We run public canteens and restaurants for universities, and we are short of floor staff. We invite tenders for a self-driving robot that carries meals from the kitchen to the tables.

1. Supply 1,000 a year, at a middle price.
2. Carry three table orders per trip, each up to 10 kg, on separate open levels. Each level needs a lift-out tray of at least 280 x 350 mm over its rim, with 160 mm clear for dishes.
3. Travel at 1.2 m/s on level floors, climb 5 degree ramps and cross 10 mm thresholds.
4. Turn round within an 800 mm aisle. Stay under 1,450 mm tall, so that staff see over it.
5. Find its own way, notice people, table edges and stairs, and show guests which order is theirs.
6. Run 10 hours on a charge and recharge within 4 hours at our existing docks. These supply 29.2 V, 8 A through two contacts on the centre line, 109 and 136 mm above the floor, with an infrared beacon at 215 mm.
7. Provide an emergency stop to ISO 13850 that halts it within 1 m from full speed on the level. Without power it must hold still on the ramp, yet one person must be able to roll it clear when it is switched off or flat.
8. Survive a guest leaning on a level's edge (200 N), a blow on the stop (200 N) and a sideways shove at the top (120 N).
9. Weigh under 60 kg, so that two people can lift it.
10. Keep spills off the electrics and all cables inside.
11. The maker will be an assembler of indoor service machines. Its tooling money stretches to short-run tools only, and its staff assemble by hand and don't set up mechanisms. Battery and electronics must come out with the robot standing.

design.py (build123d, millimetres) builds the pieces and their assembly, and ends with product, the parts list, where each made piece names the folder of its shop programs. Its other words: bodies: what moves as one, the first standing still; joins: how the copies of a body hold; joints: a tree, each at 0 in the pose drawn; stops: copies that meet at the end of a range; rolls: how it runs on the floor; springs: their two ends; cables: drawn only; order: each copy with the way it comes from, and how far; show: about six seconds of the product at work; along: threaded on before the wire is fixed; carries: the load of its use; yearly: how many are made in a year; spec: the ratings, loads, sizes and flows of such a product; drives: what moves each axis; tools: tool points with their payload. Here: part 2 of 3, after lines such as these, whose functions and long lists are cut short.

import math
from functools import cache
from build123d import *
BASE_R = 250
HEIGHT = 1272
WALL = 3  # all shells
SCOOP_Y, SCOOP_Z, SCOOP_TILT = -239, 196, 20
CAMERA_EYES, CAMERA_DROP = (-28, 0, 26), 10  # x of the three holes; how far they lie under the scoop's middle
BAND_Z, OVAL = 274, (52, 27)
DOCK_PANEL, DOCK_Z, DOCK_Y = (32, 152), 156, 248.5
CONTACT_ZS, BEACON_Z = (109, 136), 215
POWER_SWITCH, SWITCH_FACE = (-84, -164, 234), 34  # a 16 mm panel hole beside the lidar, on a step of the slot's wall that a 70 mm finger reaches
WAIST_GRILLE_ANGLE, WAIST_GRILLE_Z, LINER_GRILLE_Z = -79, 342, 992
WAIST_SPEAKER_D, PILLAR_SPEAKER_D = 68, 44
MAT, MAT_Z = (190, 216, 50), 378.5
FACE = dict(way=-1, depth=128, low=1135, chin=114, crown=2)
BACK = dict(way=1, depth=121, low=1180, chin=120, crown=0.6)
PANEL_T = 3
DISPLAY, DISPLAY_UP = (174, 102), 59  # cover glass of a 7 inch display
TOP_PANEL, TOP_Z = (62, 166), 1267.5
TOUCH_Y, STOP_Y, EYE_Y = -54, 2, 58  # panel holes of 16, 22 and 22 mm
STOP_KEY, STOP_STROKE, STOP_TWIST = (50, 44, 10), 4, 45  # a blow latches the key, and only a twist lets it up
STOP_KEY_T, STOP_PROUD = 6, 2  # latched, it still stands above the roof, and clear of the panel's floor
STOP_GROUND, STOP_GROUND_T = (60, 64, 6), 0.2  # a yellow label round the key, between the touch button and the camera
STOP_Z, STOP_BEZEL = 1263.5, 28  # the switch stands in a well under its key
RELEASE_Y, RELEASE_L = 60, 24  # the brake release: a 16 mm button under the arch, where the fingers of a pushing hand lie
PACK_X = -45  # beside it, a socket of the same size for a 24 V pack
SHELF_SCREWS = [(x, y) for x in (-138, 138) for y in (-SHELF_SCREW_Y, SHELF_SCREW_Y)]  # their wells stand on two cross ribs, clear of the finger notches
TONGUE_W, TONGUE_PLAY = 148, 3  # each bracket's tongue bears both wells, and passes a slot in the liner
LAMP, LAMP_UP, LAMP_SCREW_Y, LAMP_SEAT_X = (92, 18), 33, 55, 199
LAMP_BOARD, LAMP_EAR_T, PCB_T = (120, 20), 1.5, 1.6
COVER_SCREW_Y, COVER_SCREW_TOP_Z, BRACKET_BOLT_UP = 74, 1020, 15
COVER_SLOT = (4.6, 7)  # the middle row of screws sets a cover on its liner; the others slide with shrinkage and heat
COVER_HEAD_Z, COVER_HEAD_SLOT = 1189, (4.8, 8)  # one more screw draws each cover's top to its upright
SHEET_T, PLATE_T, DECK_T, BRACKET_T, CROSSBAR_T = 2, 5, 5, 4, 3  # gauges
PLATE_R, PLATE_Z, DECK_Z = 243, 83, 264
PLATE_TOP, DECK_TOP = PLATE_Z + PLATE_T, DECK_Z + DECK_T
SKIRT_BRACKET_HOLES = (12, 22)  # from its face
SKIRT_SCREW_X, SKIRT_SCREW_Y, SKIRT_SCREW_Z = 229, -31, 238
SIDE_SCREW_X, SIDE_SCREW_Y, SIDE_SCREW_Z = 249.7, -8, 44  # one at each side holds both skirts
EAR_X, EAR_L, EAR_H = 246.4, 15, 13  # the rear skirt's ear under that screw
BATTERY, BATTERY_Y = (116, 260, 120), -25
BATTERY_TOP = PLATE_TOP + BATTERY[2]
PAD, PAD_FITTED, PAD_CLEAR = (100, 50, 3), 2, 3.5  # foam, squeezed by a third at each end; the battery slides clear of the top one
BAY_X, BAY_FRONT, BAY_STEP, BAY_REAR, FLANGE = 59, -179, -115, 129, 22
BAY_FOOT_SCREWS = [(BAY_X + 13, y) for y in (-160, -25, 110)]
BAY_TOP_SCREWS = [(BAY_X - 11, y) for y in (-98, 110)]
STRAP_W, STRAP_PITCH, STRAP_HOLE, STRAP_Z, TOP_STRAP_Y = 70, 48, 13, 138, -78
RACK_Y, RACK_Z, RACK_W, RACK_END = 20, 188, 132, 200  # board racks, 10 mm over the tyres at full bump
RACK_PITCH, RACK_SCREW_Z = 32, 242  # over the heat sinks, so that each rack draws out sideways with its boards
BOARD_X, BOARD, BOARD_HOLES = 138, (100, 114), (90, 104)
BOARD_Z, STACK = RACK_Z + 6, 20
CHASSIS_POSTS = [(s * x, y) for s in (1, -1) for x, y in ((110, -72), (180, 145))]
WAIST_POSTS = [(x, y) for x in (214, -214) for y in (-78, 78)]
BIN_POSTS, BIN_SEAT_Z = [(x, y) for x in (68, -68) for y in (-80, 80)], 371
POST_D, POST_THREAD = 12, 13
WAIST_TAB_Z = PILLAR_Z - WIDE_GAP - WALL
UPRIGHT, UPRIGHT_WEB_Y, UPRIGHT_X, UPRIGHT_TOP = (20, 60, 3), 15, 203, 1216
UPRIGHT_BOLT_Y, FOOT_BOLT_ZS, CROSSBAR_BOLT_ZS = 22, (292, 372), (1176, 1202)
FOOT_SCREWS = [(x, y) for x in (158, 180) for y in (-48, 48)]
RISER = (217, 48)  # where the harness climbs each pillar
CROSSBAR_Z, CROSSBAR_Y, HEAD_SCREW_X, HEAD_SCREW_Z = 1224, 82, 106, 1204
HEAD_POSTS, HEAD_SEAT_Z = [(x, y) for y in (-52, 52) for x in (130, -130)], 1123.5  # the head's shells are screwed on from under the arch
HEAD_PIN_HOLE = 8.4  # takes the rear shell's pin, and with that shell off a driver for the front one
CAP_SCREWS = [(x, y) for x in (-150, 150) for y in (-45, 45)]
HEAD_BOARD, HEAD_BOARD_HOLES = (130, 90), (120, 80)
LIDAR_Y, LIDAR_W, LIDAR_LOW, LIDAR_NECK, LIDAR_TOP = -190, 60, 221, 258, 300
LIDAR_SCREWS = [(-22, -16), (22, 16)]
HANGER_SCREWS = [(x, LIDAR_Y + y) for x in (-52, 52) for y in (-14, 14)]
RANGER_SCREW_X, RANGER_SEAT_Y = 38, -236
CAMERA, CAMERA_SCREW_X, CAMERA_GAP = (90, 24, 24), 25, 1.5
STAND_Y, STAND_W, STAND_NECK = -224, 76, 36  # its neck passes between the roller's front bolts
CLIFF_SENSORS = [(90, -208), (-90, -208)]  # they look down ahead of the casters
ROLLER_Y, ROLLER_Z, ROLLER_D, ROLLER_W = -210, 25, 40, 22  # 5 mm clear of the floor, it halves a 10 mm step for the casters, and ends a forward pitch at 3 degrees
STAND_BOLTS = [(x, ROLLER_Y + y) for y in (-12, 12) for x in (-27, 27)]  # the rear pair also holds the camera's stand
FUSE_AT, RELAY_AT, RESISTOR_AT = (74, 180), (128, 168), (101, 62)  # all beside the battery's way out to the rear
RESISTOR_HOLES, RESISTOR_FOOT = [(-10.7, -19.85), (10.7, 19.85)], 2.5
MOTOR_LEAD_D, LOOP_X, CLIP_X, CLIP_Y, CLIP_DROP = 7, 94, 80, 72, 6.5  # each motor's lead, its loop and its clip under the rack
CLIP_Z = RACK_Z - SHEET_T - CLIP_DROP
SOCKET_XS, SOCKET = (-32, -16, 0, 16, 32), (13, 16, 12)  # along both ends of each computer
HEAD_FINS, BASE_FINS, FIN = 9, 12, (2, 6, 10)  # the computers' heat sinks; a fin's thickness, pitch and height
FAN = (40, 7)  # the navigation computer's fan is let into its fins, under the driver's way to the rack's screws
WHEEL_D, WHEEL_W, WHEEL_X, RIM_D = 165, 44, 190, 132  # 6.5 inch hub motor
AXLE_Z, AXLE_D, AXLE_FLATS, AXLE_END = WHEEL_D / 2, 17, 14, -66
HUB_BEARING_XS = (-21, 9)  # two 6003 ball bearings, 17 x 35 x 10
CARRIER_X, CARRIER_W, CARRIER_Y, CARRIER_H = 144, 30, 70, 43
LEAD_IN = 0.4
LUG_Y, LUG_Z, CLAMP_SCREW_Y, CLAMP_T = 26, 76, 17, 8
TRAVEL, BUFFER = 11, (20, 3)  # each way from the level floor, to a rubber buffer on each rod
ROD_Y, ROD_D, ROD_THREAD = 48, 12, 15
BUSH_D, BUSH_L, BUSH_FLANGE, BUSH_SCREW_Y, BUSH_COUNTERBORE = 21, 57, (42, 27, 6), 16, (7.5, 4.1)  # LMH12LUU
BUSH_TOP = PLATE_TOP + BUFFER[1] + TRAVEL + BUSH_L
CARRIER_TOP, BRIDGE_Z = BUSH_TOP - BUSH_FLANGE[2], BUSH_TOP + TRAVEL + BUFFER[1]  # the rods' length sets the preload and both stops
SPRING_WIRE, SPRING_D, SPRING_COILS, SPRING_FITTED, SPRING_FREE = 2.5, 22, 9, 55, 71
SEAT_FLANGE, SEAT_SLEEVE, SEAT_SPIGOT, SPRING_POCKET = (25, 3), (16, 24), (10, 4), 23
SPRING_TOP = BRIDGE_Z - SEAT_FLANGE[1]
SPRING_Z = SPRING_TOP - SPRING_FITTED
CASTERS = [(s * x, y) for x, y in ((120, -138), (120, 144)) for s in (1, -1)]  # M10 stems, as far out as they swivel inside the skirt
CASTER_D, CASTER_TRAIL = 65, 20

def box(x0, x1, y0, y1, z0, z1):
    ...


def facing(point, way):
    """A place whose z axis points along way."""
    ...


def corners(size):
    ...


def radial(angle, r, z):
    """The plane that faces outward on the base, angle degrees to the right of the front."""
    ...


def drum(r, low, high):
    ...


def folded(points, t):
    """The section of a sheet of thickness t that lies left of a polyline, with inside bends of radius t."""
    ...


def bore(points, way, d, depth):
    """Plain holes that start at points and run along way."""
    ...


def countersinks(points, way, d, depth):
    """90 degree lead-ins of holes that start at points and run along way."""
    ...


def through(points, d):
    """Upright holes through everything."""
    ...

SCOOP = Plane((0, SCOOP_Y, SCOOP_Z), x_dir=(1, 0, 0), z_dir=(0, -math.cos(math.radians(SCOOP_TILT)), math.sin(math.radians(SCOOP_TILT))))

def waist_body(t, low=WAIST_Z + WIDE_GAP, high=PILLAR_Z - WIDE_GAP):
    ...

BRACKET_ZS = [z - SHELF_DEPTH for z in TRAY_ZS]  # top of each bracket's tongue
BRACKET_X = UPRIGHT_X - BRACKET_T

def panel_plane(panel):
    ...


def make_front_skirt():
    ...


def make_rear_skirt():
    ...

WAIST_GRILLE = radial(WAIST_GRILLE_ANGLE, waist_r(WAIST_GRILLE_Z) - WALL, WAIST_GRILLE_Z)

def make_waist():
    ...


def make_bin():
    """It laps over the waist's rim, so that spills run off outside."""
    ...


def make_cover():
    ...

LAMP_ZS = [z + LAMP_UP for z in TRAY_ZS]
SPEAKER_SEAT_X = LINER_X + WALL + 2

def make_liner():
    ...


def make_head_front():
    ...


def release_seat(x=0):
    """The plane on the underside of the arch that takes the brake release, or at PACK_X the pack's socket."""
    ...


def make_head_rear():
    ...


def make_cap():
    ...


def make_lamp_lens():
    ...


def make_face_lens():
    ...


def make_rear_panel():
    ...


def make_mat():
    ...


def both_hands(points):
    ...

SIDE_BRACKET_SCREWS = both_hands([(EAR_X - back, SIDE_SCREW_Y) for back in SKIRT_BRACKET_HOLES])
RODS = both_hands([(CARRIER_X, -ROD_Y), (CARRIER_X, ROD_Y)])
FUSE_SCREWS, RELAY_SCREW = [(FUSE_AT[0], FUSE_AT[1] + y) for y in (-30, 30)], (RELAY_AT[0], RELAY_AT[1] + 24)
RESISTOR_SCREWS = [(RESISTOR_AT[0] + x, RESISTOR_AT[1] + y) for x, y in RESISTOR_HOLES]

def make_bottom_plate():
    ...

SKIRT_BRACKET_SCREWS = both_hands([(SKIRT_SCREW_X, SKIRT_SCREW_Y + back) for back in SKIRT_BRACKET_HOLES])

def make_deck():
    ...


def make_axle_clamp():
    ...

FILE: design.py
def make_rod_bridge():
    """Ties the tops of two rods, and bears the spring's seat."""
    with BuildPart() as bridge:
        with BuildSketch():
            SlotOverall(2 * ROD_Y + SEAT_FLANGE[0], SEAT_FLANGE[0], rotation=90)
        extrude(amount=PLATE_T)
        add(through([(0, -ROD_Y), (0, ROD_Y)], 6.6) + through([(0, 0)], SEAT_SPIGOT[0] + 0.4), mode=Mode.SUBTRACT)
    return bridge.part


# ================================================================ folded pieces
BATTERY_FRONT, BATTERY_REAR = BATTERY_Y - BATTERY[1] / 2, BATTERY_Y + BATTERY[1] / 2
END_STRAP_HOLES = [(y, STRAP_Z + s * STRAP_PITCH / 2) for y in (BATTERY_FRONT - PAD_FITTED - STRAP_HOLE, BATTERY_REAR + PAD_FITTED + STRAP_HOLE) for s in (-1, 1)]
STRAP_HOLES = END_STRAP_HOLES + [(TOP_STRAP_Y + s * STRAP_PITCH / 2, BATTERY_TOP + PAD_CLEAR + STRAP_HOLE) for s in (-1, 1)]
RACK_HOLES = [(RACK_Y + s * RACK_PITCH / 2, RACK_SCREW_Z) for s in (-1, 1)]


def make_left_wall():
    """The robot's left is +x."""
    with BuildPart() as wall:
        with BuildSketch(Plane.XZ):
            add(folded([(BAY_X - FLANGE, DECK_Z - SHEET_T), (BAY_X, DECK_Z - SHEET_T), (BAY_X, PLATE_TOP), (BAY_X + FLANGE + SHEET_T, PLATE_TOP)], SHEET_T))
        extrude(amount=200, both=True)
        with BuildSketch(Plane.YZ):
            step = BATTERY_TOP + 2
            Polygon((BAY_FRONT, PLATE_TOP), (BAY_REAR, PLATE_TOP), (BAY_REAR, DECK_Z), (BAY_STEP, DECK_Z), (BAY_STEP, step), (BAY_FRONT, step), align=None)
            fillet(vertices().filter_by(lambda v: abs(v.Y - step) < 1), 5)
        extrude(amount=100, mode=Mode.INTERSECT)
        for holes, d in ((STRAP_HOLES, 4.5), (RACK_HOLES, 5.4)):
            add(bore([(0, y, z) for y, z in holes], (1, 0, 0), d, 100), mode=Mode.SUBTRACT)
        add(through(BAY_FOOT_SCREWS, 5.5) + through(BAY_TOP_SCREWS, 6.4), mode=Mode.SUBTRACT)
    return wall.part


def make_right_wall():
    with BuildPart() as wall:
        add(make_left_wall())
        mirror(about=Plane.YZ, mode=Mode.REPLACE)
    return wall.part


def make_strap():
    """z = 0 carries the foam pad."""
    with BuildPart() as strap:
        with BuildSketch(Plane.XZ):
            add(folded([(-BAY_X, FLANGE), (-BAY_X, 0), (BAY_X, 0), (BAY_X, FLANGE)], SHEET_T))
        extrude(amount=STRAP_W / 2, both=True)
        add(bore([(-100, s * STRAP_PITCH / 2, STRAP_HOLE) for s in (-1, 1)], (1, 0, 0), 5.4, 200), mode=Mode.SUBTRACT)
    return strap.part


def make_rack():
    x, top = BAY_X + SHEET_T, RACK_SCREW_Z + 8
    with BuildPart() as rack:
        with BuildSketch(Plane.XZ):
            add(folded([(x, top), (x, RACK_Z - SHEET_T), (RACK_END, RACK_Z - SHEET_T)], SHEET_T))
        extrude(amount=RACK_W, both=True)
        with BuildSketch(Plane.YZ):
            half = [(RACK_W / 2, RACK_Z - SHEET_T), (RACK_W / 2, RACK_Z + 10), (RACK_PITCH / 2 + 8, top)]
            Polygon(*half, *((-y, z) for y, z in half[::-1]), align=None)
            fillet(vertices().group_by(Axis.Y)[-1], 6)
        extrude(amount=BASE_R, mode=Mode.INTERSECT)
        fillet(rack.edges().filter_by(Axis.Z).group_by(Axis.X)[-1], 8)
        add(bore([(0, y - RACK_Y, z) for y, z in RACK_HOLES], (1, 0, 0), 4.5, 100), mode=Mode.SUBTRACT)
        add(through([(BOARD_X + u, v) for u, v in corners(BOARD_HOLES)], 4.2), mode=Mode.SUBTRACT)
    return rack.part


def make_foot():
    with BuildPart() as foot:
        top = FOOT_BOLT_ZS[1] + 14
        with BuildSketch(Plane.XZ):
            add(folded([(148, DECK_TOP), (UPRIGHT_X, DECK_TOP), (UPRIGHT_X, top)], DECK_T))
        extrude(amount=70, both=True)
        with BuildSketch(Plane.YZ):
            half = [(60, DECK_TOP), (60, DECK_TOP + 20), (UPRIGHT_BOLT_Y + 12, top)]
            Polygon(*half, *((-y, z) for y, z in half[::-1]), align=None)
            fillet(vertices().group_by(Axis.Y)[-1], 6)
        extrude(amount=BASE_R, mode=Mode.INTERSECT)
        add(bore([(190, y, z) for y in (-UPRIGHT_BOLT_Y, UPRIGHT_BOLT_Y) for z in FOOT_BOLT_ZS], (1, 0, 0), 6.6, 20), mode=Mode.SUBTRACT)
        add(through(FOOT_SCREWS, 5.5), mode=Mode.SUBTRACT)
    return foot.part


BRACKET_TAPS = [(x, y) for x, y in SHELF_SCREWS if x > 0]


def make_shelf_bracket():
    """z = 0 is the top of the tongue, which passes through the liner."""
    with BuildPart() as bracket:
        top = BRACKET_BOLT_UP + 9
        with BuildSketch(Plane.XZ):
            add(folded([(126, -BRACKET_T), (UPRIGHT_X, -BRACKET_T), (UPRIGHT_X, top)], BRACKET_T))
        extrude(amount=100, both=True)
        with BuildSketch(Plane.YZ):
            half = [(TONGUE_W / 2, -BRACKET_T), (TONGUE_W / 2, 7), (COVER_SCREW_Y + 8, 7), (COVER_SCREW_Y + 8, top)]
            Polygon(*half, *((-y, z) for y, z in half[::-1]), align=None)
            fillet(vertices().filter_by(lambda v: v.Y > 0), 2)
        extrude(amount=BASE_R, mode=Mode.INTERSECT)
        fillet(bracket.edges().filter_by(Axis.Z).group_by(Axis.X)[0], 6)
        add(bore([(190, s * UPRIGHT_BOLT_Y, BRACKET_BOLT_UP) for s in (-1, 1)], (1, 0, 0), 5.5, 20), mode=Mode.SUBTRACT)
        with BuildSketch(Plane.YZ.offset(BRACKET_X)):
            with Locations(*((s * COVER_SCREW_Y, BRACKET_BOLT_UP) for s in (-1, 1))):
                SlotOverall(*COVER_SLOT[::-1], rotation=90)
        extrude(amount=BRACKET_T, mode=Mode.SUBTRACT)
        add(through(BRACKET_TAPS, 4), mode=Mode.SUBTRACT)
    return bracket.part


def make_crossbar():
    under, flange_x, tab_y = CROSSBAR_Z - CROSSBAR_T, HEAD_SCREW_X + 16, UPRIGHT[1] / 2
    with BuildPart() as bar:
        with BuildSketch(Plane.XY.offset(under)):
            half = [(flange_x, CROSSBAR_Y - 14), (160, CROSSBAR_Y - 20), (UPRIGHT_X - 16, tab_y)]
            half += [(x, -y) for x, y in half[::-1]]
            Polygon(*half[::-1], *((-x, y) for x, y in half), align=None)
        extrude(amount=CROSSBAR_T)
        for plane, out, low, reach in ((Plane.YZ, CROSSBAR_Y, HEAD_SCREW_Z - 12, flange_x), (Plane.XZ, UPRIGHT_X, CROSSBAR_BOLT_ZS[0] - 11, tab_y)):
            with BuildSketch(plane):
                add(folded([(out, low), (out, CROSSBAR_Z), (-out, CROSSBAR_Z), (-out, low)], CROSSBAR_T))
            extrude(amount=reach, both=True)
        add(bore([(-300, y, z) for y, z in CROSSBAR_BOLTS], (1, 0, 0), 5.5, 600), mode=Mode.SUBTRACT)
        with BuildSketch(Plane.YZ):
            with Locations((0, COVER_HEAD_Z)):
                SlotOverall(*COVER_HEAD_SLOT[::-1], rotation=90)
        extrude(amount=BASE_R, both=True, mode=Mode.SUBTRACT)
        for way, d in ((-1, 4.8), (1, HEAD_PIN_HOLE)):
            add(bore([(x, 0, HEAD_SCREW_Z) for x in (-HEAD_SCREW_X, HEAD_SCREW_X)], (0, way, 0), d, 100), mode=Mode.SUBTRACT)
        add(through(CAP_SCREWS, 4.8) + through(HEAD_POSTS, 5.5) + through(corners(HEAD_BOARD_HOLES), 4.2) + through([(-100, 0), (100, 0)], 40), mode=Mode.SUBTRACT)
    return bar.part


def make_hanger():
    """Carries the lidar upside down; it is screwed under the deck, and comes out behind the front skirt."""
    x, low = LIDAR_W / 2 + 6, DECK_Z - SHEET_T
    with BuildPart() as hanger:
        with BuildSketch(Plane.XZ.offset(-LIDAR_Y)):
            add(folded([(-x - 24, low), (-x, low), (-x, LIDAR_TOP), (x, LIDAR_TOP), (x, low), (x + 24, low)], SHEET_T))
        extrude(amount=23, both=True)
        add(through(HANGER_SCREWS, 4.5) + through([(x, LIDAR_Y + y) for x, y in LIDAR_SCREWS], 3.4), mode=Mode.SUBTRACT)
    return hanger.part


CAMERA_BACK = Plane(SCOOP.from_local_coords((0, -CAMERA_DROP, -WALL - CAMERA_GAP - CAMERA[2])), x_dir=SCOOP.x_dir, z_dir=SCOOP.z_dir)


def make_stand():
    """Holds the depth camera square to the scoop."""
    back, top, bolt_y = CAMERA_BACK.origin, CAMERA_BACK.from_local_coords((0, 10, 0)), STAND_BOLTS[2][1]
    knee = back.Z - (back.Y - STAND_Y) / math.tan(math.radians(SCOOP_TILT))
    with BuildPart() as stand:
        with BuildSketch(Plane.YZ):
            add(folded([(top.Y, top.Z), (STAND_Y, knee), (STAND_Y, PLATE_TOP), (bolt_y + 9, PLATE_TOP)], SHEET_T))
        extrude(amount=STAND_W / 2, both=True)
        with BuildSketch(Plane.XZ.offset(9 - bolt_y)):
            Polygon((STAND_NECK / 2, PLATE_TOP), (STAND_W / 2, PLATE_TOP), (STAND_W / 2, knee - 10), (STAND_NECK / 2, PLATE_TOP + 12), align=None)
            mirror(about=Plane.YZ)
        extrude(amount=bolt_y - STAND_Y, mode=Mode.SUBTRACT)
        add(bore([CAMERA_BACK.from_local_coords((x, 0, 1)) for x in (-CAMERA_SCREW_X, CAMERA_SCREW_X)], -CAMERA_BACK.z_dir, 3.4, 5), mode=Mode.SUBTRACT)
        add(through(STAND_BOLTS[2:], 5.5), mode=Mode.SUBTRACT)
    return stand.part


def make_cheek():
    """One side of the front roller's fork; y = 0 is the roller's axle."""
    x = ROLLER_W / 2
    with BuildPart() as cheek:
        with BuildSketch(Plane.XZ):
            add(folded([(STAND_W / 2, PLATE_Z), (x, PLATE_Z), (x, ROLLER_Z - 10)], SHEET_T))
        extrude(amount=30, both=True)
        with BuildSketch(Plane.YZ):
            half = [(10, ROLLER_Z - 10), (20, PLATE_Z - 16), (20, PLATE_Z)]
            Polygon(*half, *((-y, z) for y, z in half[::-1]), align=None)
            fillet(vertices().group_by(Axis.Y)[0], 8)
        extrude(amount=50, mode=Mode.INTERSECT)
        add(bore([(0, 0, ROLLER_Z)], (1, 0, 0), 6.4, 20), mode=Mode.SUBTRACT)
        add(through([(x, y - ROLLER_Y) for x, y in STAND_BOLTS if x > 0], 5.5), mode=Mode.SUBTRACT)
    return cheek.part


SKIRT_DROP, SIDE_DROP = DECK_Z - SKIRT_SCREW_Z, PLATE_Z - SIDE_SCREW_Z


def angle_bracket(drop):
    """y = 0 is the face that takes a skirt, z = 0 the one that lies under a plate; its nut lies drop lower."""
    with BuildPart() as bracket:
        with BuildSketch(Plane.YZ):
            add(folded([(SKIRT_BRACKET_HOLES[1] + 7, 0), (0, 0), (0, -drop - 7)], SHEET_T))
        extrude(amount=8, both=True)
        add(through([(0, y) for y in SKIRT_BRACKET_HOLES], 4.5), mode=Mode.SUBTRACT)
        add(bore([(0, 0, -drop)], (0, 1, 0), 5.4, SHEET_T), mode=Mode.SUBTRACT)
    return bracket.part


def make_skirt_bracket():
    return angle_bracket(SKIRT_DROP)


def make_side_bracket():
    return angle_bracket(SIDE_DROP)


# ================================================================ sawn, milled and turned pieces
BRACKET_BOLTS = [(y, z + BRACKET_BOLT_UP) for z in BRACKET_ZS for y in (-UPRIGHT_BOLT_Y, UPRIGHT_BOLT_Y)]
CROSSBAR_BOLTS = [(y, z) for z in CROSSBAR_BOLT_ZS for y in (-UPRIGHT_BOLT_Y, UPRIGHT_BOLT_Y)]
FOOT_BOLTS = [(y, z) for z in FOOT_BOLT_ZS for y in (-UPRIGHT_BOLT_Y, UPRIGHT_BOLT_Y)]
UPRIGHT_HOLES = ((FOOT_BOLTS, 6.6), (BRACKET_BOLTS + CROSSBAR_BOLTS, 5.5), ([(0, COVER_HEAD_Z)], 6.6))

# The extrusion's three cells, from y to y; the bolts pass the narrow ones, which they can't crush
UPRIGHT_CELLS = [(-UPRIGHT_WEB_Y, UPRIGHT_WEB_Y), *(sorted((s * (UPRIGHT_WEB_Y + UPRIGHT[2]), s * (UPRIGHT[1] / 2 - UPRIGHT[2]))) for s in (1, -1))]
UPRIGHT_R = 1


def make_upright():
    deep, wide, wall = UPRIGHT
    with BuildPart() as upright:
        with BuildSketch(Plane.XY.offset(DECK_TOP)):
            RectangleRounded(deep, wide, UPRIGHT_R)
            for low, high in UPRIGHT_CELLS:
                with Locations((0, (low + high) / 2)):
                    RectangleRounded(deep - 2 * wall, high - low, UPRIGHT_R, mode=Mode.SUBTRACT)
        extrude(amount=UPRIGHT_TOP - DECK_TOP)
        for holes, d in UPRIGHT_HOLES:
            add(bore([(-deep, y, z) for y, z in holes], (1, 0, 0), d, 2 * deep), mode=Mode.SUBTRACT)
    return upright.part


AXLE_TOP, NOTCH_Y = AXLE_Z + AXLE_FLATS / 2, AXLE_D / 2 + 0.1
CLAMP_THREAD, BUSH_THREAD = 15, 11
BUSH_SCREWS = [(0, s * ROD_Y + k * BUSH_SCREW_Y) for s in (-1, 1) for k in (-1, 1)]


def make_wheel_carrier():
    """A bar for two ball bushings, with the spring in a pocket between them; its lug takes the axle's flats."""
    under = CARRIER_TOP - CARRIER_H
    with BuildPart() as carrier:
        with BuildSketch(Plane.YZ):
            half = [(LUG_Y, LUG_Z), (LUG_Y, under), (CARRIER_Y, under), (CARRIER_Y, CARRIER_TOP)]
            Polygon(*half, *((-y, z) for y, z in half[::-1]), align=None)
        extrude(amount=CARRIER_W / 2, both=True)
        add(box(-CARRIER_W, CARRIER_W, -NOTCH_Y, NOTCH_Y, LUG_Z - 1, AXLE_TOP), mode=Mode.SUBTRACT)
        chamfer(carrier.edges().filter_by(Axis.X).group_by(Axis.Z)[0].filter_by(lambda e: abs(e.center().Y) < AXLE_D), 2 * LEAD_IN)
        seats, middle = [(0, y, CARRIER_TOP) for y in (-ROD_Y, ROD_Y)], [(0, 0, CARRIER_TOP)]
        add(bore(seats, (0, 0, -1), BUSH_D, CARRIER_H) + bore(middle, (0, 0, -1), SPRING_POCKET, CARRIER_TOP - SPRING_Z), mode=Mode.SUBTRACT)
        add(countersinks(seats, (0, 0, -1), BUSH_D, LEAD_IN) + countersinks(middle, (0, 0, -1), SPRING_POCKET, LEAD_IN), mode=Mode.SUBTRACT)
        holes = [(x, y, CARRIER_TOP) for x, y in BUSH_SCREWS]
        add(bore(holes, (0, 0, -1), 4, BUSH_THREAD) + bore(holes, (0, 0, -1), 3.3, BUSH_THREAD + 3), mode=Mode.SUBTRACT)
        holes = [(0, y, LUG_Z) for y in (-CLAMP_SCREW_Y, CLAMP_SCREW_Y)]
        add(bore(holes, (0, 0, 1), 6, CLAMP_THREAD) + bore(holes, (0, 0, 1), 5, CLAMP_THREAD + 4), mode=Mode.SUBTRACT)
    return carrier.part


def turned(profile):
    """A piece of revolution about z, from its half section as radius, z."""
    with BuildPart() as piece:
        with BuildSketch(Plane.XZ):
            Polygon(*profile, align=None)
        revolve(axis=Axis.Z)
    return piece.part


def make_spring_seat():
    """z = 0 bears on the spring; the sleeve guides it, and the spigot stands in the bridge."""
    flange, sleeve, spigot, end = SEAT_FLANGE[0] / 2, SEAT_SLEEVE[0] / 2, SEAT_SPIGOT[0] / 2, -SEAT_FLANGE[1] - SEAT_SPIGOT[1]
    return turned([(0, end), (spigot - LEAD_IN, end), (spigot, end + LEAD_IN), (spigot, -SEAT_FLANGE[1]), (flange, -SEAT_FLANGE[1]), (flange, 0),
                   (sleeve, 0), (sleeve, SEAT_SLEEVE[1] - 1), (sleeve - 1, SEAT_SLEEVE[1]), (0, SEAT_SLEEVE[1])])


def ring(inner, outer, height, low=0):
    return turned([(inner / 2, low), (outer / 2, low), (outer / 2, low + height), (inner / 2, low + height)])


def make_spring():
    return ring(SPRING_D - 2 * SPRING_WIRE, SPRING_D, SPRING_FITTED)


CHASSIS_POST_L, WAIST_POST_L, BIN_POST_L = DECK_Z - PLATE_TOP, WAIST_TAB_Z - DECK_TOP, BIN_SEAT_Z - DECK_TOP
HEAD_POST_L = CROSSBAR_Z - CROSSBAR_T - HEAD_SEAT_Z - WALL


def post(length):
    """A round spacer, tapped M5 at both ends."""
    with BuildPart() as spacer:
        Cylinder(POST_D / 2, length, align=(Align.CENTER, Align.CENTER, Align.MIN))
        for z, way in ((0, 1), (length, -1)):
            add(bore([(0, 0, z)], (0, 0, way), 5, POST_THREAD) + bore([(0, 0, z)], (0, 0, way), 4.2, POST_THREAD + 3), mode=Mode.SUBTRACT)
    return spacer.part


def make_chassis_post():
    return post(CHASSIS_POST_L)


def make_waist_post():
    return post(WAIST_POST_L)


def make_bin_post():
    return post(BIN_POST_L)


def make_head_post():
    return post(HEAD_POST_L)


# ================================================================ circuit boards
def bare_board(size, holes):
    with BuildPart() as board:
        with BuildSketch():
            Rectangle(*size)
            with Locations(*holes):
                Circle(1.6, mode=Mode.SUBTRACT)
        extrude(amount=PCB_T)
    return board.part


def make_power_board():
    return bare_board(BOARD, corners(BOARD_HOLES))


def make_lamp_board():
    return bare_board(LAMP_BOARD, [(-LAMP_SCREW_Y, 0), (LAMP_SCREW_Y, 0)])


# ================================================================ bought pieces
def socket_screw(d, length):
    """ISO 4762."""
    head = {4: 7, 6: 10}[d] / 2
    body = turned([(0, -length), (0.4 * d, -length), (d / 2, 0.6 - length), (d / 2, 0), (head, 0), (head, 0.9 * d), (head - 0.1 * d, d), (0, d)])
    return with_socket(body, d, 0.8 * d, 0.55 * d)


def button_screw(d, length):
    """ISO 7380."""
    head, high = 0.95 * d, 0.55 * d
    body = turned([(0, -length), (0.39 * d, -length), (d / 2, 0.12 * d - length), (d / 2, 0), (head, 0), (head, 0.15 * high), (0.9 * head, 0.4 * high), (0.42 * head, high), (0, high)])
    return with_socket(body, high, 0.6 * d, 0.3 * d)


def with_socket(body, top, across_flats, depth):
    with BuildPart() as screw:
        add(body)
        with BuildSketch(Plane.XY.offset(top)):
            RegularPolygon(across_flats / 2, 6, major_radius=False)
        extrude(amount=-depth, mode=Mode.SUBTRACT)
    return screw.part


def pan_screw(d, length, tapping=False):
    """ISO 7045, or a tapping screw with the same head."""
    head, high, tip = 0.94 * d, 0.8 * d, (0.1 * d, 0.8 * d) if tapping else (0.38 * d, 0.12 * d)
    with BuildPart() as screw:
        add(turned([(0, -length), (tip[0], -length), (d / 2, tip[1] - length), (d / 2, 0), (head, 0), (head, 0.5 * high), (0.6 * head, high), (0, high)]))
        with BuildSketch(Plane.XY.offset(high)):
            for turn in (0, 90):
                Rectangle(d, 0.22 * d, rotation=turn)
        extrude(amount=-0.5 * high, mode=Mode.SUBTRACT)
    return screw.part


def nut(d, across_flats, high, collar=0):
    with BuildPart() as hexagon:
        with BuildSketch():
            RegularPolygon(across_flats / 2, 6, major_radius=False)
        extrude(amount=high)
        if collar:
            add(drum(0.45 * across_flats, high, high + collar))
        add(through([(0, 0)], d), mode=Mode.SUBTRACT)
    return hexagon.part


def clinch_nut(d, shank, body):
    return turned([(d / 2, -0.9), (shank / 2, -0.9), (shank / 2, 0), (body / 2, 0), (body / 2, 2), (d / 2, 2)])


ROD_L = BRIDGE_Z - PLATE_TOP


def make_guide_rod():
    r, tap = ROD_D / 2, 3
    return turned([(tap, 0), (r - LEAD_IN, 0), (r, LEAD_IN), (r, ROD_L - LEAD_IN), (r - LEAD_IN, ROD_L), (tap, ROD_L),
                   (tap, ROD_L - ROD_THREAD), (0, ROD_L - ROD_THREAD), (0, ROD_THREAD), (tap, ROD_THREAD)])


def make_stack_spacer():
    with BuildPart() as spacer:
        with BuildSketch():
            RegularPolygon(2.75, 6, major_radius=False)
        extrude(amount=STACK)
        add(drum(1.5, -6, 0))
        add(drum(1.5, STACK - 8, STACK), mode=Mode.SUBTRACT)
    return spacer.part


def make_ball_bushing():
    """z = 0 is the underside of the flange; the balls are left out"""
    length, width, thick = BUSH_FLANGE
    holes = [(0, y, thick) for y in (-BUSH_SCREW_Y, BUSH_SCREW_Y)]
    with BuildPart() as bushing:
        with BuildSketch():
            Circle(length / 2)
            Rectangle(width, 2 * length, mode=Mode.INTERSECT)
        extrude(amount=thick)
        add(drum(BUSH_D / 2 - 0.01, thick - BUSH_L, 0))
        add(through([(0, 0)], ROD_D + 0.04) + bore(holes, (0, 0, -1), 4.5, thick) + bore(holes, (0, 0, -1), *BUSH_COUNTERBORE), mode=Mode.SUBTRACT)
    return bushing.part


def make_grommet():
    return turned([(8.5, -2), (11.8, -2), (12.8, -0.6), (12.8, 0), (12, 0), (12, DECK_T), (13.5, DECK_T), (13.5, DECK_T + 1.5), (8.5, DECK_T + 1.5)])


def make_cable_clip():
    """z = 0 is the cable's middle."""
    with BuildPart() as clip:
        with BuildSketch(Plane.XZ):
            Circle(CLIP_DROP - 1)
            Circle(MOTOR_LEAD_D / 2, mode=Mode.SUBTRACT)
            with Locations((0, -CLIP_DROP)):
                Rectangle(4.5, 2 * CLIP_DROP, mode=Mode.SUBTRACT)
        extrude(amount=5, both=True)
        add(box(-9, 9, -9, 9, CLIP_DROP - 2, CLIP_DROP))
    return clip.part


# The hub motor: z is its axis and points outboard. 27 slots, 15 pole pairs
def make_hub_stator():
    with BuildPart() as stator:
        r = AXLE_D / 2
        inner, outer = HUB_BEARING_XS[0] + 10, HUB_BEARING_XS[1]
        add(turned([(0, AXLE_END), (r, AXLE_END), (r, inner), (11, inner), (11, -3), (34, -3), (34, -12), (39, -12), (39, 12), (34, 12), (34, 3), (11, 3), (11, outer), (r, outer), (r, outer + 10), (0, outer + 10)]))
        for z, corner in ((12, (38, 54, 2.6)), (15, (39.5, 51, 4.2))):  # teeth, then their coils
            with BuildSketch():
                with PolarLocations((corner[0] + corner[1]) / 2, 27):
                    Rectangle(corner[1] - corner[0], 2 * corner[2])
            extrude(amount=z, both=True)
        add(ring(50, 72, PCB_T, -12 - PCB_T))  # Hall sensors and encoder
        for s in (1, -1):
            add(box(*sorted((s * AXLE_FLATS / 2, s * AXLE_D)), -AXLE_D, AXLE_D, AXLE_END, CARRIER_X + CARRIER_W / 2 - WHEEL_X), mode=Mode.SUBTRACT)
        add(drum(4, AXLE_END, -6), mode=Mode.SUBTRACT)
    return stator.part


def make_hub_rotor():
    with BuildPart() as rotor:
        r, seat, side = RIM_D / 2, HUB_BEARING_XS[1], WHEEL_W / 2
        add(turned([(0, side), (24, side), (28, side - 2), (56, side - 2), (59, side), (r, side), (r, -18), (58, -18), (58, 17), (22, 17), (22, seat), (17.5, seat), (17.5, seat + 10), (14, seat + 10), (14, seat + 11), (0, seat + 11)]))
        with BuildSketch():  # magnets
            with PolarLocations(56.6, 30):
                Rectangle(3.6, 10.5)
        extrude(amount=12, both=True)
    return rotor.part


def make_hub_brake():
    """Coil, springs and armature, on the stator's web; drawn let off."""
    return ring(46, 67, 10.8, 3)


def make_hub_brake_disc():
    return ring(46, 67, 3, 14)


def make_hub_cover():
    with BuildPart() as cover:
        seat, side = HUB_BEARING_XS[0], -WHEEL_W / 2
        add(turned([(14, side), (RIM_D / 2, side), (RIM_D / 2, -18), (22, -18), (22, seat + 10), (17.5, seat + 10), (17.5, seat), (14, seat)]))
        with BuildSketch(Plane.XY.offset(side)):
            with PolarLocations(62, 6):
                RegularPolygon(1.5, 6)
        extrude(amount=2, mode=Mode.SUBTRACT)
    return cover.part


def make_tyre():
    with BuildPart() as tyre:
        with BuildSketch(Plane.XZ):
            Polygon((RIM_D / 2, -WHEEL_W / 2), (WHEEL_D / 2, -WHEEL_W / 2), (WHEEL_D / 2, WHEEL_W / 2), (RIM_D / 2, WHEEL_W / 2), align=None)
            fillet(vertices().group_by(Axis.X)[-1], 12)
            with Locations((WHEEL_D / 2, -6), (WHEEL_D / 2, 6)):
                Rectangle(3, 2, mode=Mode.SUBTRACT)
        revolve(axis=Axis.Z)
    return tyre.part


# The caster: z = 0 is the floor under its swivel
def make_caster_stem():
    with BuildPart() as stem:
        add(turned([(0, 50), (5, 50), (5, PLATE_Z + 18), (0, PLATE_Z + 18)]))
        with BuildSketch(Plane.XY.offset(PLATE_Z)):
            RegularPolygon(9.5, 6, major_radius=False)
        extrude(amount=-5)
    return stem.part


def make_caster_fork():
    r = CASTER_D / 2
    with BuildPart() as fork:
        with BuildSketch(Plane.YZ):
            with Locations((-CASTER_TRAIL, r)):
                Circle(r - 3)
            Polygon((0, r), (0, 76), (-10, 76), (-CASTER_TRAIL - 14, r + 24), align=None)
        extrude(amount=10.5, both=True)
        add(drum(10.3, 38, PLATE_Z - 5.05))
        add([drum(5.05, 49.9, PLATE_Z), *bore([(-20, -CASTER_TRAIL, r)], (1, 0, 0), 8.1, 40)], mode=Mode.SUBTRACT)
    return fork.part


def make_caster_wheels():
    r = CASTER_D / 2
    half = [(4, 11), (r - 2, 11), (r, 13), (r, 24), (r - 3, 27), (r - 6, 27), (r - 7, 26), (0, 27)]
    return turned([(a, -b) for a, b in half[::-1]] + half)


def make_roller():
    r, side = ROLLER_D / 2, ROLLER_W / 2 - 0.3
    return turned([(4.05, -side), (r - 3, -side), (r, 3 - side), (r, side - 3), (r - 3, side), (4.05, side)])


def make_battery():
    with BuildPart() as battery:
        Box(*BATTERY, align=(Align.CENTER, Align.CENTER, Align.MIN))
        fillet(battery.edges(), 4)
        add(box(-34, 34, BATTERY[1] / 2, BATTERY[1] / 2 + 10, BATTERY[2] - 18, BATTERY[2] - 5))  # load, charge and data sockets
        with BuildSketch(Plane((0, BATTERY[1] / 2 + 12, BATTERY[2]))):  # a loop of webbing to draw it out by
            RectangleRounded(104, 90, 25)
            RectangleRounded(80, 66, 13, mode=Mode.SUBTRACT)
        extrude(amount=2)
    return battery.part


def make_lidar():
    """Drawn as it hangs; x = y = 0 is its optical axis."""
    with BuildPart() as lidar:
        with BuildSketch(Plane.XY.offset(LIDAR_NECK)):
            RectangleRounded(LIDAR_W, LIDAR_W, 6)
        extrude(amount=LIDAR_TOP - LIDAR_NECK)
        add(turned([(0, LIDAR_LOW), (20, LIDAR_LOW), (22, LIDAR_LOW + 3), (26, LIDAR_NECK), (0, LIDAR_NECK)]))
        with BuildSketch(Plane.XY.offset(LIDAR_LOW)):
            Polygon((-12, 12), (12, 12), (28, 26), (28, 30), (-28, 30), (-28, 26), align=None)
        extrude(amount=LIDAR_NECK - LIDAR_LOW)
        add(bore([(x, y, LIDAR_TOP) for x, y in LIDAR_SCREWS], (0, 0, -1), 3, 6), mode=Mode.SUBTRACT)
    return lidar.part


def make_depth_camera():
    with BuildPart() as camera:
        with BuildSketch():
            RectangleRounded(*CAMERA[:2], 6)
        extrude(amount=CAMERA[2])
        add(bore([(x, 0, CAMERA[2]) for x in CAMERA_EYES], (0, 0, -1), 7, 0.6), mode=Mode.SUBTRACT)
        add(bore([(x, 0, 0) for x in (-CAMERA_SCREW_X, CAMERA_SCREW_X)], (0, 0, 1), 3, 6), mode=Mode.SUBTRACT)
    return camera.part


def make_ranger():
    """z = 0 lies on the skirt's bosses."""
    nose = BASE_R + RANGER_SEAT_Y - 0.4
    with BuildPart() as ranger:
        with BuildSketch():
            SlotOverall(*OVAL)
        extrude(amount=nose)
        chamfer(ranger.faces().sort_by(Axis.Z)[-1].edges(), 0.8)
        add(box(-28, 28, -14, 14, -11, 0))
        with BuildSketch():
            SlotOverall(2 * RANGER_SCREW_X + 10, 10)
        extrude(amount=-2)
        add(bore([(x, 0, nose) for x in (-12, 12)], (0, 0, -1), 16, 1), mode=Mode.SUBTRACT)
        add(through([(-RANGER_SCREW_X, 0), (RANGER_SCREW_X, 0)], 3.2), mode=Mode.SUBTRACT)
    return ranger.part


def panel_unit(d, length, bezel, high, face):
    """A round switch or sensor for a panel hole; z = 0 is the panel's face."""
    r = face / 2
    return turned([(0, -length), (d / 2 - 1, -length), (d / 2 - 1, -12), (d / 2, -12), (d / 2, 0), (bezel / 2, 0), (bezel / 2, high - 0.5), (bezel / 2 - 0.5, high), (r + 0.6, high), (r + 0.6, high - 0.6), (r, high - 0.6), (r, high - 0.2), (0, high - 0.2)])


def make_stop_switch():
    """z = 0 is the panel's face."""
    with BuildPart() as switch:
        add([drum(STOP_BEZEL / 2, 0, 2), drum(11, -12, STOP_STROKE + 3), box(-7, 7, -7, 7, -28, -12)])
        add([drum(5.1, -3, STOP_STROKE + 3), drum(7.1, -STOP_STROKE - 5.5, -3)], mode=Mode.SUBTRACT)
    return switch.part


def make_stop_key():
    """A flat head, with a skirt that slides over the switch's collar."""
    top, hollow = HEIGHT + STOP_PROUD + STOP_STROKE - STOP_Z, 2 * STOP_STROKE + 3.5
    with BuildPart() as key:
        with BuildSketch(Plane.XY.offset(top)):
            RectangleRounded(*STOP_KEY)
        extrude(amount=-STOP_KEY_T)
        fillet(key.faces().sort_by(Axis.Z)[-1].edges(), 1.5)
        add(drum(STOP_BEZEL / 2, STOP_STROKE + 2, hollow))
        add(drum(11.3, 0, hollow), mode=Mode.SUBTRACT)
        add([drum(5, -3, hollow), drum(7, -5, -3)])
    return key.part


def make_stop_ground():
    """A label on the panel's floor, thin enough to clear the latched key."""
    with BuildPart() as ground:
        with BuildSketch():
            RectangleRounded(*STOP_GROUND)
            Circle(STOP_BEZEL / 2 + 2, mode=Mode.SUBTRACT)
        extrude(amount=STOP_GROUND_T)
    return ground.part


def make_contact():
    with BuildPart() as contact:
        with BuildSketch():
            SlotOverall(26, 11)
        extrude(amount=4.5)
        fillet(contact.faces().sort_by(Axis.Z)[-1].edges(), 2.5)
        add(drum(2.5, -14, 0))
    return contact.part


def make_display():
    """z = 0 is the back of the cover glass."""
    with BuildPart() as display:
        with BuildSketch():
            RectangleRounded(*DISPLAY, 2)
        extrude(amount=PANEL_T)
        add(box(-80, 80, -45, 45, -7, 0))
        add(box(-40, 40, -25, 25, -12, -7))
    return display.part


def make_driver():
    with BuildPart() as driver:
        add(bare_board(BOARD, corners(BOARD_HOLES)))
        add(box(-48, 48, -46, 46, PCB_T, 24))
        with BuildSketch(Plane.XY.offset(24)):
            with GridLocations(9, 0, 11, 1):
                Rectangle(2, 92)
        extrude(amount=8)
        add(box(-41, 41, 46, 55, 8, 20))  # plug-in terminals
    return driver.part

def computer(size, holes, fins):
    thick, pitch, high = FIN
    sink = (fins - 1) * pitch + thick
    with BuildPart() as board:
        add(bare_board(size, corners(holes)))
        add(box(-sink / 2, sink / 2, -sink / 2, sink / 2, PCB_T, 6))
        with BuildSketch(Plane.XY.offset(6)):
            with GridLocations(pitch, 0, fins, 1):
                Rectangle(thick, sink)
        extrude(amount=high)
        for s in (1, -1):  # a row of sockets at each end
            with Locations(*((x, s * (size[1] - SOCKET[1]) / 2, PCB_T) for x in SOCKET_XS)):
                Box(*SOCKET, align=(Align.CENTER, Align.CENTER, Align.MIN))
    return board.part


def make_navigation_computer():
    side, thick = FAN
    with BuildPart() as board:
        add(computer(BOARD, BOARD_HOLES, BASE_FINS))
        seat = Plane.XY.offset(board.part.bounding_box().max.Z - thick)
        with BuildSketch(seat):
            Rectangle(side + 1, side + 1)
        extrude(amount=thick, mode=Mode.SUBTRACT)
        with BuildSketch(seat):
            RectangleRounded(side, side, 3)
            Circle(side / 2 - 1, mode=Mode.SUBTRACT)
            Circle(side / 4)
            with PolarLocations(side / 3, 7):
                Rectangle(side / 4, 3, rotation=20)
        extrude(amount=thick)
    return board.part


def make_fuse_holder():
    with BuildPart() as holder:
        add([box(-12, 12, -36, 36, 0, 4), box(-12, 12, -24, 24, 4, 20)])
        add(through([(0, y - FUSE_AT[1]) for _, y in FUSE_SCREWS], 4.5), mode=Mode.SUBTRACT)
    return holder.part


def make_relay():
    with BuildPart() as relay:
        add([box(-14, 14, -14, 14, 0, 26), box(-8, 8, 14, 31, 0, 4)])
        add(through([(0, RELAY_SCREW[1] - RELAY_AT[1])], 4.5), mode=Mode.SUBTRACT)
    return relay.part


def make_resistor():
    with BuildPart() as resistor:
        add(box(-7, 7, -24.5, 24.5, 0, 15))
        add([box(x - 3.7, x + 3.7, y - 4.6, y + 4.6, 0, RESISTOR_FOOT) for x, y in RESISTOR_HOLES])
        add(box(-2, 2, -38, 38, 7, 8))  # solder lugs
        add(through(RESISTOR_HOLES, 3.2), mode=Mode.SUBTRACT)
    return resistor.part


def speaker_body(d, front):
    return turned([(0, -7), (12, -7), (14, -4), (d / 2, -2), (d / 2, front), (d / 2 - 2, front), (8, -2), (0, -1)])


def make_waist_speaker():
    """Its foam gasket takes the curve of the waist."""
    with BuildPart() as speaker:
        add(Pos(0, 0, -2.5) * speaker_body(WAIST_SPEAKER_D, 5))
        add(WAIST_GRILLE.location.inverse() * waist_body(WALL), mode=Mode.INTERSECT)
    return speaker.part


# ================================================================ where things stand
UP, DOWN, FRONT, REAR = (0, 0, 1), (0, 0, -1), (0, -1, 0), (0, 1, 0)
HANDS = (1, -1)  # the robot's left, then its right
TURNS = [Rot(0, 0, 0), Rot(0, 0, 180)]
HUBS = [Pos(s * WHEEL_X, 0, AXLE_Z) * Rot(0, 90 * s, 0) for s in HANDS]
END_STRAPS = [Plane((0, y, STRAP_Z), x_dir=(1, 0, 0), z_dir=way).location for y, way in ((BATTERY_FRONT, FRONT), (BATTERY_REAR, REAR))]
STRAPS = [face * Pos(0, 0, PAD_FITTED) for face in END_STRAPS] + [Pos(0, TOP_STRAP_Y, BATTERY_TOP + PAD_CLEAR)]
SKIRT_BRACKETS = [Pos(s * SKIRT_SCREW_X, SKIRT_SCREW_Y, DECK_Z) for s in HANDS]
SIDE_BRACKETS = [Pos(s * EAR_X, SIDE_SCREW_Y, PLATE_Z) * Rot(0, 0, 90 * s) for s in HANDS]
LAMPS = [Plane((s * (LAMP_SEAT_X + LAMP_EAR_T), 0, z), x_dir=(0, 1, 0), z_dir=(-s, 0, 0)).location for s in HANDS for z in LAMP_ZS]
RANGER = radial(0, -RANGER_SEAT_Y, BAND_Z).location
BOARD_CORNERS = {s: [(s * BOARD_X + u, RACK_Y + v) for u, v in corners(BOARD_HOLES)] for s in HANDS}
COMPUTER_Z = BOARD_Z + PCB_T + STACK
HEAD_BOARD_Z = CROSSBAR_Z - 10
CARRIERS = both_hands([(CARRIER_X, 0)])
FACE_SEAT, BACK_SEAT = (panel_plane(panel).offset(-PANEL_T).location for panel in (FACE, BACK))


def flat(points, z, way):
    return [facing((x, y, z), way) for x, y in points]


def sideways(holes, x, outward):
    """Places on both sides of the robot, for holes given as y, z."""
    return [facing((s * x, y, z), (s * outward, 0, 0)) for s in HANDS for y, z in holes]


def copies(piece, places):
    return [place * piece for place in places]


if __name__ == "__main__":
    m3x6, m4x8, m5x10, m5x30, lock_m5 = pan_screw(3, 6), button_screw(4, 8), button_screw(5, 10), button_screw(5, 30), nut(5, 8, 4.7, 1.5)
    m4x6, m5x8, m5x12, lock_m6 = button_screw(4, 6), button_screw(5, 8), button_screw(5, 12), nut(6, 10, 5.2, 1.8)
    small_tapping, large_tapping = pan_screw(2.9, 9.5, True), pan_screw(4.2, 19, True)
    clinch_m4, nut_16, nut_22 = clinch_nut(4, 5.4, 7.9), nut(16, 19, 3), nut(22, 26, 3)
    bearings = [hub * Pos(0, 0, x) for hub in HUBS for x in HUB_BEARING_XS]
    dock = lambda z, t=0: radial(180, DOCK_Y - t, z).location
    assembly = Compound(children=[
        Pos(0, 0, PLATE_Z) * make_bottom_plate(),  # Bottom plate-1
        Pos() * make_stand(),  # Camera stand-1
        CAMERA_BACK.location * make_depth_camera(),  # Depth camera-1
        *copies(m3x6, [CAMERA_BACK.location * facing((x, 0, -SHEET_T), DOWN) for x in (-CAMERA_SCREW_X, CAMERA_SCREW_X)]),  # Camera screw
        *copies(make_cheek(), [Pos(0, ROLLER_Y, 0) * turn for turn in TURNS]),  # Roller cheek
        *copies(button_screw(5, 16), flat(STAND_BOLTS[:2], PLATE_TOP, UP) + flat(STAND_BOLTS[2:], PLATE_TOP + SHEET_T, UP)),  # Stand bolt
        *copies(lock_m5, flat(STAND_BOLTS, PLATE_Z - SHEET_T, DOWN)),  # Stand nut
        facing((0, ROLLER_Y, ROLLER_Z), (1, 0, 0)) * make_roller(),  # Roller-1
        facing((0, ROLLER_Y, ROLLER_Z), (1, 0, 0)) * ring(6.1, 8, ROLLER_W, -ROLLER_W / 2),  # Roller sleeve-1
        facing((ROLLER_W / 2 + SHEET_T, ROLLER_Y, ROLLER_Z), (1, 0, 0)) * socket_screw(6, 35),  # Roller bolt-1
        facing((-ROLLER_W / 2 - SHEET_T, ROLLER_Y, ROLLER_Z), (-1, 0, 0)) * lock_m6,  # Roller nut-1
        *copies(panel_unit(16, 20, 18, 1.5, 12), flat(CLIFF_SENSORS, PLATE_Z, DOWN)),  # Cliff sensor
        *copies(make_caster_stem(), [Pos(x, y, 0) for x, y in CASTERS]),  # Caster stem
        *copies(make_caster_fork(), [Pos(x, y, 0) for x, y in CASTERS]),  # Caster fork
        *copies(make_caster_wheels(), [Pos(x, y - CASTER_TRAIL, CASTER_D / 2) * Rot(0, 90, 0) for x, y in CASTERS]),  # Caster wheels
        *copies(nut(10, 16, 8.4, 3), flat(CASTERS, PLATE_TOP, UP)),  # Caster nut
        *copies(make_guide_rod(), flat(RODS, PLATE_TOP, UP)),  # Guide rod
        *copies(button_screw(6, 16), flat(RODS, PLATE_Z, DOWN) + flat(RODS, BRIDGE_Z + PLATE_T, UP)),  # Rod screw
        *copies(ring(ROD_D - 0.5, *BUFFER), flat(RODS, PLATE_TOP, UP) + flat(RODS, BRIDGE_Z, DOWN)),  # Buffer
        *copies(make_wheel_carrier(), [Pos(x, y, 0) for x, y in CARRIERS]),  # Wheel carrier
        *copies(make_ball_bushing(), [Pos(x, y, CARRIER_TOP) for x, y in RODS]),  # Ball bushing
        *copies(socket_screw(4, 10), flat([(x, y) for x, _ in CARRIERS for _, y in BUSH_SCREWS], BUSH_TOP - BUSH_COUNTERBORE[1], UP)),  # Bushing screw
        *copies(make_spring(), flat(CARRIERS, SPRING_Z, UP)),  # Spring
        *copies(make_spring_seat(), flat(CARRIERS, SPRING_TOP, DOWN)),  # Spring seat
        *copies(make_rod_bridge(), [Pos(x, y, BRIDGE_Z) for x, y in CARRIERS]),  # Rod bridge
        *copies(make_hub_stator(), HUBS),  # Hub stator
        *copies(make_hub_rotor(), HUBS),  # Hub rotor
        *copies(make_hub_brake(), HUBS),  # Hub brake
        *copies(make_hub_brake_disc(), HUBS),  # Hub brake disc
        *copies(make_hub_cover(), HUBS),  # Hub cover
        *copies(make_tyre(), HUBS),  # Tyre
        *copies(ring(AXLE_D, 22.8, 10), bearings),  # Hub bearing inner
        *copies(ring(22.9, 35, 10), bearings),  # Hub bearing outer
        *copies(make_axle_clamp(), [Pos(x, y, AXLE_TOP - AXLE_FLATS - CLAMP_T) for x, y in CARRIERS]),  # Axle clamp
        *copies(socket_screw(6, 20), flat(both_hands([(CARRIER_X, -CLAMP_SCREW_Y), (CARRIER_X, CLAMP_SCREW_Y)]), AXLE_TOP - AXLE_FLATS - CLAMP_T, DOWN)),  # Clamp screw
        Pos() * make_left_wall(),  # Left wall-1
        Pos() * make_right_wall(),  # Right wall-1
        *copies(clinch_nut(5, 6.4, 8.7), flat(both_hands(BAY_TOP_SCREWS), DECK_Z - SHEET_T, DOWN)),  # Wall nut
        *copies(clinch_m4, sideways(RACK_HOLES, BAY_X, -1)),  # Rack nut
        *copies(m5x8, flat(both_hands(BAY_FOOT_SCREWS), PLATE_TOP + SHEET_T, UP)),  # Wall screw
        Pos(0, BATTERY_Y, PLATE_TOP) * make_battery(),  # Battery-1
        *copies(make_strap(), STRAPS),  # Battery strap
        *copies(clinch_m4, [strap * facing((s * (BAY_X - SHEET_T), k * STRAP_PITCH / 2, STRAP_HOLE), (-s, 0, 0)) for strap in STRAPS for s in HANDS for k in (-1, 1)]),  # Strap nut
        *copies(Pos(0, 0, -PAD[2] / 2) * Box(*PAD), STRAPS),  # Battery pad
        *copies(m4x8, sideways(STRAP_HOLES, BAY_X + SHEET_T, 1)),  # Strap screw
        *copies(make_rack(), [Pos(0, RACK_Y, 0) * turn for turn in TURNS]),  # Board rack
        *copies(ring(3, 4.2, 8), flat(BOARD_CORNERS[1] + BOARD_CORNERS[-1], RACK_Z - SHEET_T, UP)),  # Rack standoff
        *copies(make_cable_clip(), [Pos(s * CLIP_X, CLIP_Y, CLIP_Z) for s in HANDS]),  # Cable clip
        *copies(m4x8, sideways(RACK_HOLES, BAY_X + 2 * SHEET_T, 1)),  # Rack screw
        Pos(BOARD_X, RACK_Y, BOARD_Z) * make_driver(),  # Servo driver-1
        Pos(-BOARD_X, RACK_Y, BOARD_Z) * make_power_board(),  # Power board-1
        *copies(make_stack_spacer(), flat(BOARD_CORNERS[-1], BOARD_Z + PCB_T, UP)),  # Stack spacer
        Pos(-BOARD_X, RACK_Y, COMPUTER_Z) * make_navigation_computer(),  # Navigation computer-1
        *copies(button_screw(3, 6), flat(BOARD_CORNERS[1], BOARD_Z + PCB_T, UP) + flat(BOARD_CORNERS[-1], COMPUTER_Z + PCB_T, UP)),  # Board screw
        Pos(*FUSE_AT, PLATE_TOP) * make_fuse_holder(),  # Main fuse-1
        Pos(*RELAY_AT, PLATE_TOP) * make_relay(),  # Motor relay-1
        *copies(m4x8, flat([*FUSE_SCREWS, RELAY_SCREW], PLATE_TOP + 4, UP)),  # Holder screw
        Pos(*RESISTOR_AT, PLATE_TOP) * make_resistor(),  # Brake resistor-1
        *copies(m3x6, flat(RESISTOR_SCREWS, PLATE_TOP + RESISTOR_FOOT, UP)),  # Resistor screw
        *copies(make_chassis_post(), flat(CHASSIS_POSTS, PLATE_TOP, UP)),  # Chassis post
        *copies(m5x12, flat(CHASSIS_POSTS, PLATE_Z, DOWN)),  # Chassis post screw
        Pos(0, 0, DECK_Z) * make_deck(),  # Deck-1
        *copies(make_grommet(), flat(both_hands([RISER]), DECK_Z, UP)),  # Grommet
        *copies(make_skirt_bracket(), SKIRT_BRACKETS),  # Skirt bracket
        *copies(make_side_bracket(), SIDE_BRACKETS),  # Side bracket
        *copies(clinch_m4, [at * facing((0, SHEET_T, -drop), REAR) for places, drop in ((SKIRT_BRACKETS, SKIRT_DROP), (SIDE_BRACKETS, SIDE_DROP)) for at in places]),  # Skirt nut
        *copies(m4x6, flat(SKIRT_BRACKET_SCREWS, DECK_Z - SHEET_T, DOWN) + flat(SIDE_BRACKET_SCREWS, PLATE_Z - SHEET_T, DOWN)),  # Skirt bracket screw
        *copies(make_waist_post(), flat(WAIST_POSTS, DECK_TOP, UP)),  # Waist post
        *copies(make_bin_post(), flat(BIN_POSTS, DECK_TOP, UP)),  # Bin post
        *copies(m5x12, flat(WAIST_POSTS + BIN_POSTS, DECK_Z, DOWN)),  # Post screw
        Pos() * make_hanger(),  # Lidar hanger-1
        Pos(0, LIDAR_Y, 0) * make_lidar(),  # Lidar-1
        *copies(m3x6, flat([(x, LIDAR_Y + y) for x, y in LIDAR_SCREWS], LIDAR_TOP + SHEET_T, UP)),  # Lidar screw
        *copies(m4x6, flat(HANGER_SCREWS, DECK_Z - SHEET_T, DOWN)),  # Hanger screw
        *copies(m5x12, flat(both_hands(BAY_TOP_SCREWS) + CHASSIS_POSTS, DECK_TOP, UP)),  # Deck screw
        *copies(make_foot(), TURNS),  # Upright foot
        *copies(m5x10, flat(both_hands(FOOT_SCREWS), DECK_TOP + DECK_T, UP)),  # Foot screw
        *copies(make_upright(), [Pos(s * (UPRIGHT_X + UPRIGHT[0] / 2), 0, 0) for s in HANDS]),  # Upright
        *copies(socket_screw(6, 35), sideways(FOOT_BOLTS, UPRIGHT_X - DECK_T, -1)),  # Foot bolt
        *copies(lock_m6, sideways(FOOT_BOLTS, UPRIGHT_X + UPRIGHT[0], 1)),  # Foot nut
        Pos() * make_front_skirt(),  # Front skirt-1
        RANGER * make_ranger(),  # Range sensor-1
        *copies(small_tapping, [RANGER * facing((x, 0, -2), DOWN) for x in (-RANGER_SCREW_X, RANGER_SCREW_X)]),  # Range sensor screw
        facing(POWER_SWITCH, FRONT) * panel_unit(16, 24, 19, 2, 13),  # Power switch-1
        Pos() * make_rear_skirt(),  # Rear skirt-1
        dock(BEACON_Z) * panel_unit(16, 20, 18, 1.5, 12),  # Dock sensor-1
        *copies(make_contact(), [dock(z) for z in CONTACT_ZS]),  # Charging contact
        *copies(lock_m5, [facing((0, DOCK_Y - WALL, z), FRONT) for z in CONTACT_ZS]),  # Contact nut
        *copies(nut_16, [facing(Vector(POWER_SWITCH) + (0, WALL, 0), REAR), facing((0, DOCK_Y - WALL, BEACON_Z), FRONT), facing((0, TOUCH_Y, TOP_Z - WALL), DOWN), *flat(CLIFF_SENSORS, PLATE_TOP, UP)]),  # Small panel nut
        *copies(m4x8, sideways([(SIDE_SCREW_Y, SIDE_SCREW_Z)], SIDE_SCREW_X, 1)),  # Side screw
        *copies(m4x8, [facing((s * SKIRT_SCREW_X, SKIRT_SCREW_Y - WALL, SKIRT_SCREW_Z), FRONT) for s in HANDS]),  # Slot screw
        Pos() * make_waist(),  # Waist-1
        WAIST_GRILLE.location * make_waist_speaker(),  # Waist speaker-1
        *copies(m5x12, flat(WAIST_POSTS, WAIST_TAB_Z + WALL, UP)),  # Waist screw
        Pos() * make_bin(),  # Bin-1
        *copies(ring(5.3, 10, 1), flat(BIN_POSTS, BIN_SEAT_Z + WALL, UP)),  # Sealing washer
        *copies(m5x12, flat(BIN_POSTS, BIN_SEAT_Z + WALL + 1, UP)),  # Bin screw
        Pos(0, 0, MAT_Z) * make_mat(),  # Bin mat-1
        *copies(make_shelf_bracket(), [turn * Pos(0, 0, z) for turn in TURNS for z in BRACKET_ZS]),  # Shelf bracket
        *copies(button_screw(5, 35), sideways(BRACKET_BOLTS, BRACKET_X, -1)),  # Bracket bolt
        *copies(lock_m5, sideways(BRACKET_BOLTS, UPRIGHT_X + UPRIGHT[0], 1)),  # Bracket nut
        Pos() * make_crossbar(),  # Crossbar-1
        *copies(make_head_post(), flat(HEAD_POSTS, HEAD_SEAT_Z + WALL, UP)),  # Head post
        *copies(m5x12, flat(HEAD_POSTS, CROSSBAR_Z, UP)),  # Head post screw
        *copies(ring(3, 4.2, 10), flat(corners(HEAD_BOARD_HOLES), CROSSBAR_Z, DOWN)),  # Head standoff
        Pos(0, 0, HEAD_BOARD_Z) * Rot(180, 0, 0) * computer(HEAD_BOARD, HEAD_BOARD_HOLES, HEAD_FINS),  # Head computer-1
        *copies(m3x6, flat(corners(HEAD_BOARD_HOLES), HEAD_BOARD_Z - PCB_T, DOWN)),  # Head board screw
        Pos() * make_cap(),  # Cap-1
        Pos(0, TOUCH_Y, TOP_Z) * panel_unit(16, 20, 32, 2.5, 24),  # Touch button-1
        Pos(0, STOP_Y, STOP_Z) * make_stop_switch(),  # Stop switch-1
        Pos(0, STOP_Y, STOP_Z) * make_stop_key(),  # Stop key-1
        Pos(0, STOP_Y, TOP_Z) * make_stop_ground(),  # Stop ground-1
        Pos(0, EYE_Y, TOP_Z) * panel_unit(22, 24, 44, 3, 34),  # Top camera-1
        *copies(nut_22, [facing((0, y, z - WALL), DOWN) for y, z in ((STOP_Y, STOP_Z), (EYE_Y, TOP_Z))]),  # Large panel nut
        *copies(large_tapping, flat(CAP_SCREWS, CROSSBAR_Z - CROSSBAR_T, DOWN)),  # Cap screw
        *copies(m5x30, sideways(CROSSBAR_BOLTS, UPRIGHT_X - CROSSBAR_T, -1)),  # Crossbar bolt
        *copies(lock_m5, sideways(CROSSBAR_BOLTS, UPRIGHT_X + UPRIGHT[0], 1)),  # Crossbar nut
        *copies(make_liner(), TURNS),  # Pillar liner
        *copies(make_lamp_lens(), LAMPS),  # Lamp lens
        *copies(make_lamp_board(), [lamp * Pos(0, 0, -PCB_T) for lamp in LAMPS]),  # Lamp board
        *copies(small_tapping, [lamp * facing((y, 0, -PCB_T), DOWN) for lamp in LAMPS for y in (-LAMP_SCREW_Y, LAMP_SCREW_Y)]),  # Lamp screw
        *copies(speaker_body(PILLAR_SPEAKER_D, 0), sideways([(0, LINER_GRILLE_Z)], SPEAKER_SEAT_X, -1)),  # Pillar speaker
        Pos() * make_head_front(),  # Head front-1
        Pos() * make_head_rear(),  # Head rear-1
        release_seat().location * panel_unit(16, RELEASE_L, 19, 2, 13),  # Brake release-1
        release_seat().offset(-WALL - 0.03).location * Rot(180, 0, 0) * nut_16,  # Small panel nut-6
        release_seat(PACK_X).location * panel_unit(16, RELEASE_L, 19, 2, 13),  # Pack socket-1
        release_seat(PACK_X).offset(-WALL - 0.03).location * Rot(180, 0, 0) * nut_16,  # Small panel nut-7
        BACK_SEAT * Pos(0, 30, -WALL - 1) * box(-30, 30, -8, 8, 0, 1),  # Antenna-1
        *copies(m5x12, flat(HEAD_POSTS, HEAD_SEAT_Z, DOWN)),  # Head screw
        *copies(large_tapping, [facing((s * HEAD_SCREW_X, CROSSBAR_T - CROSSBAR_Y, HEAD_SCREW_Z), REAR) for s in HANDS]),  # Face screw
        FACE_SEAT * Pos(0, DISPLAY_UP, 0) * make_display(),  # Display-1
        FACE_SEAT * make_face_lens(),  # Face lens-1
        BACK_SEAT * make_rear_panel(),  # Rear panel-1
        *copies(make_cover(), TURNS),  # Pillar cover
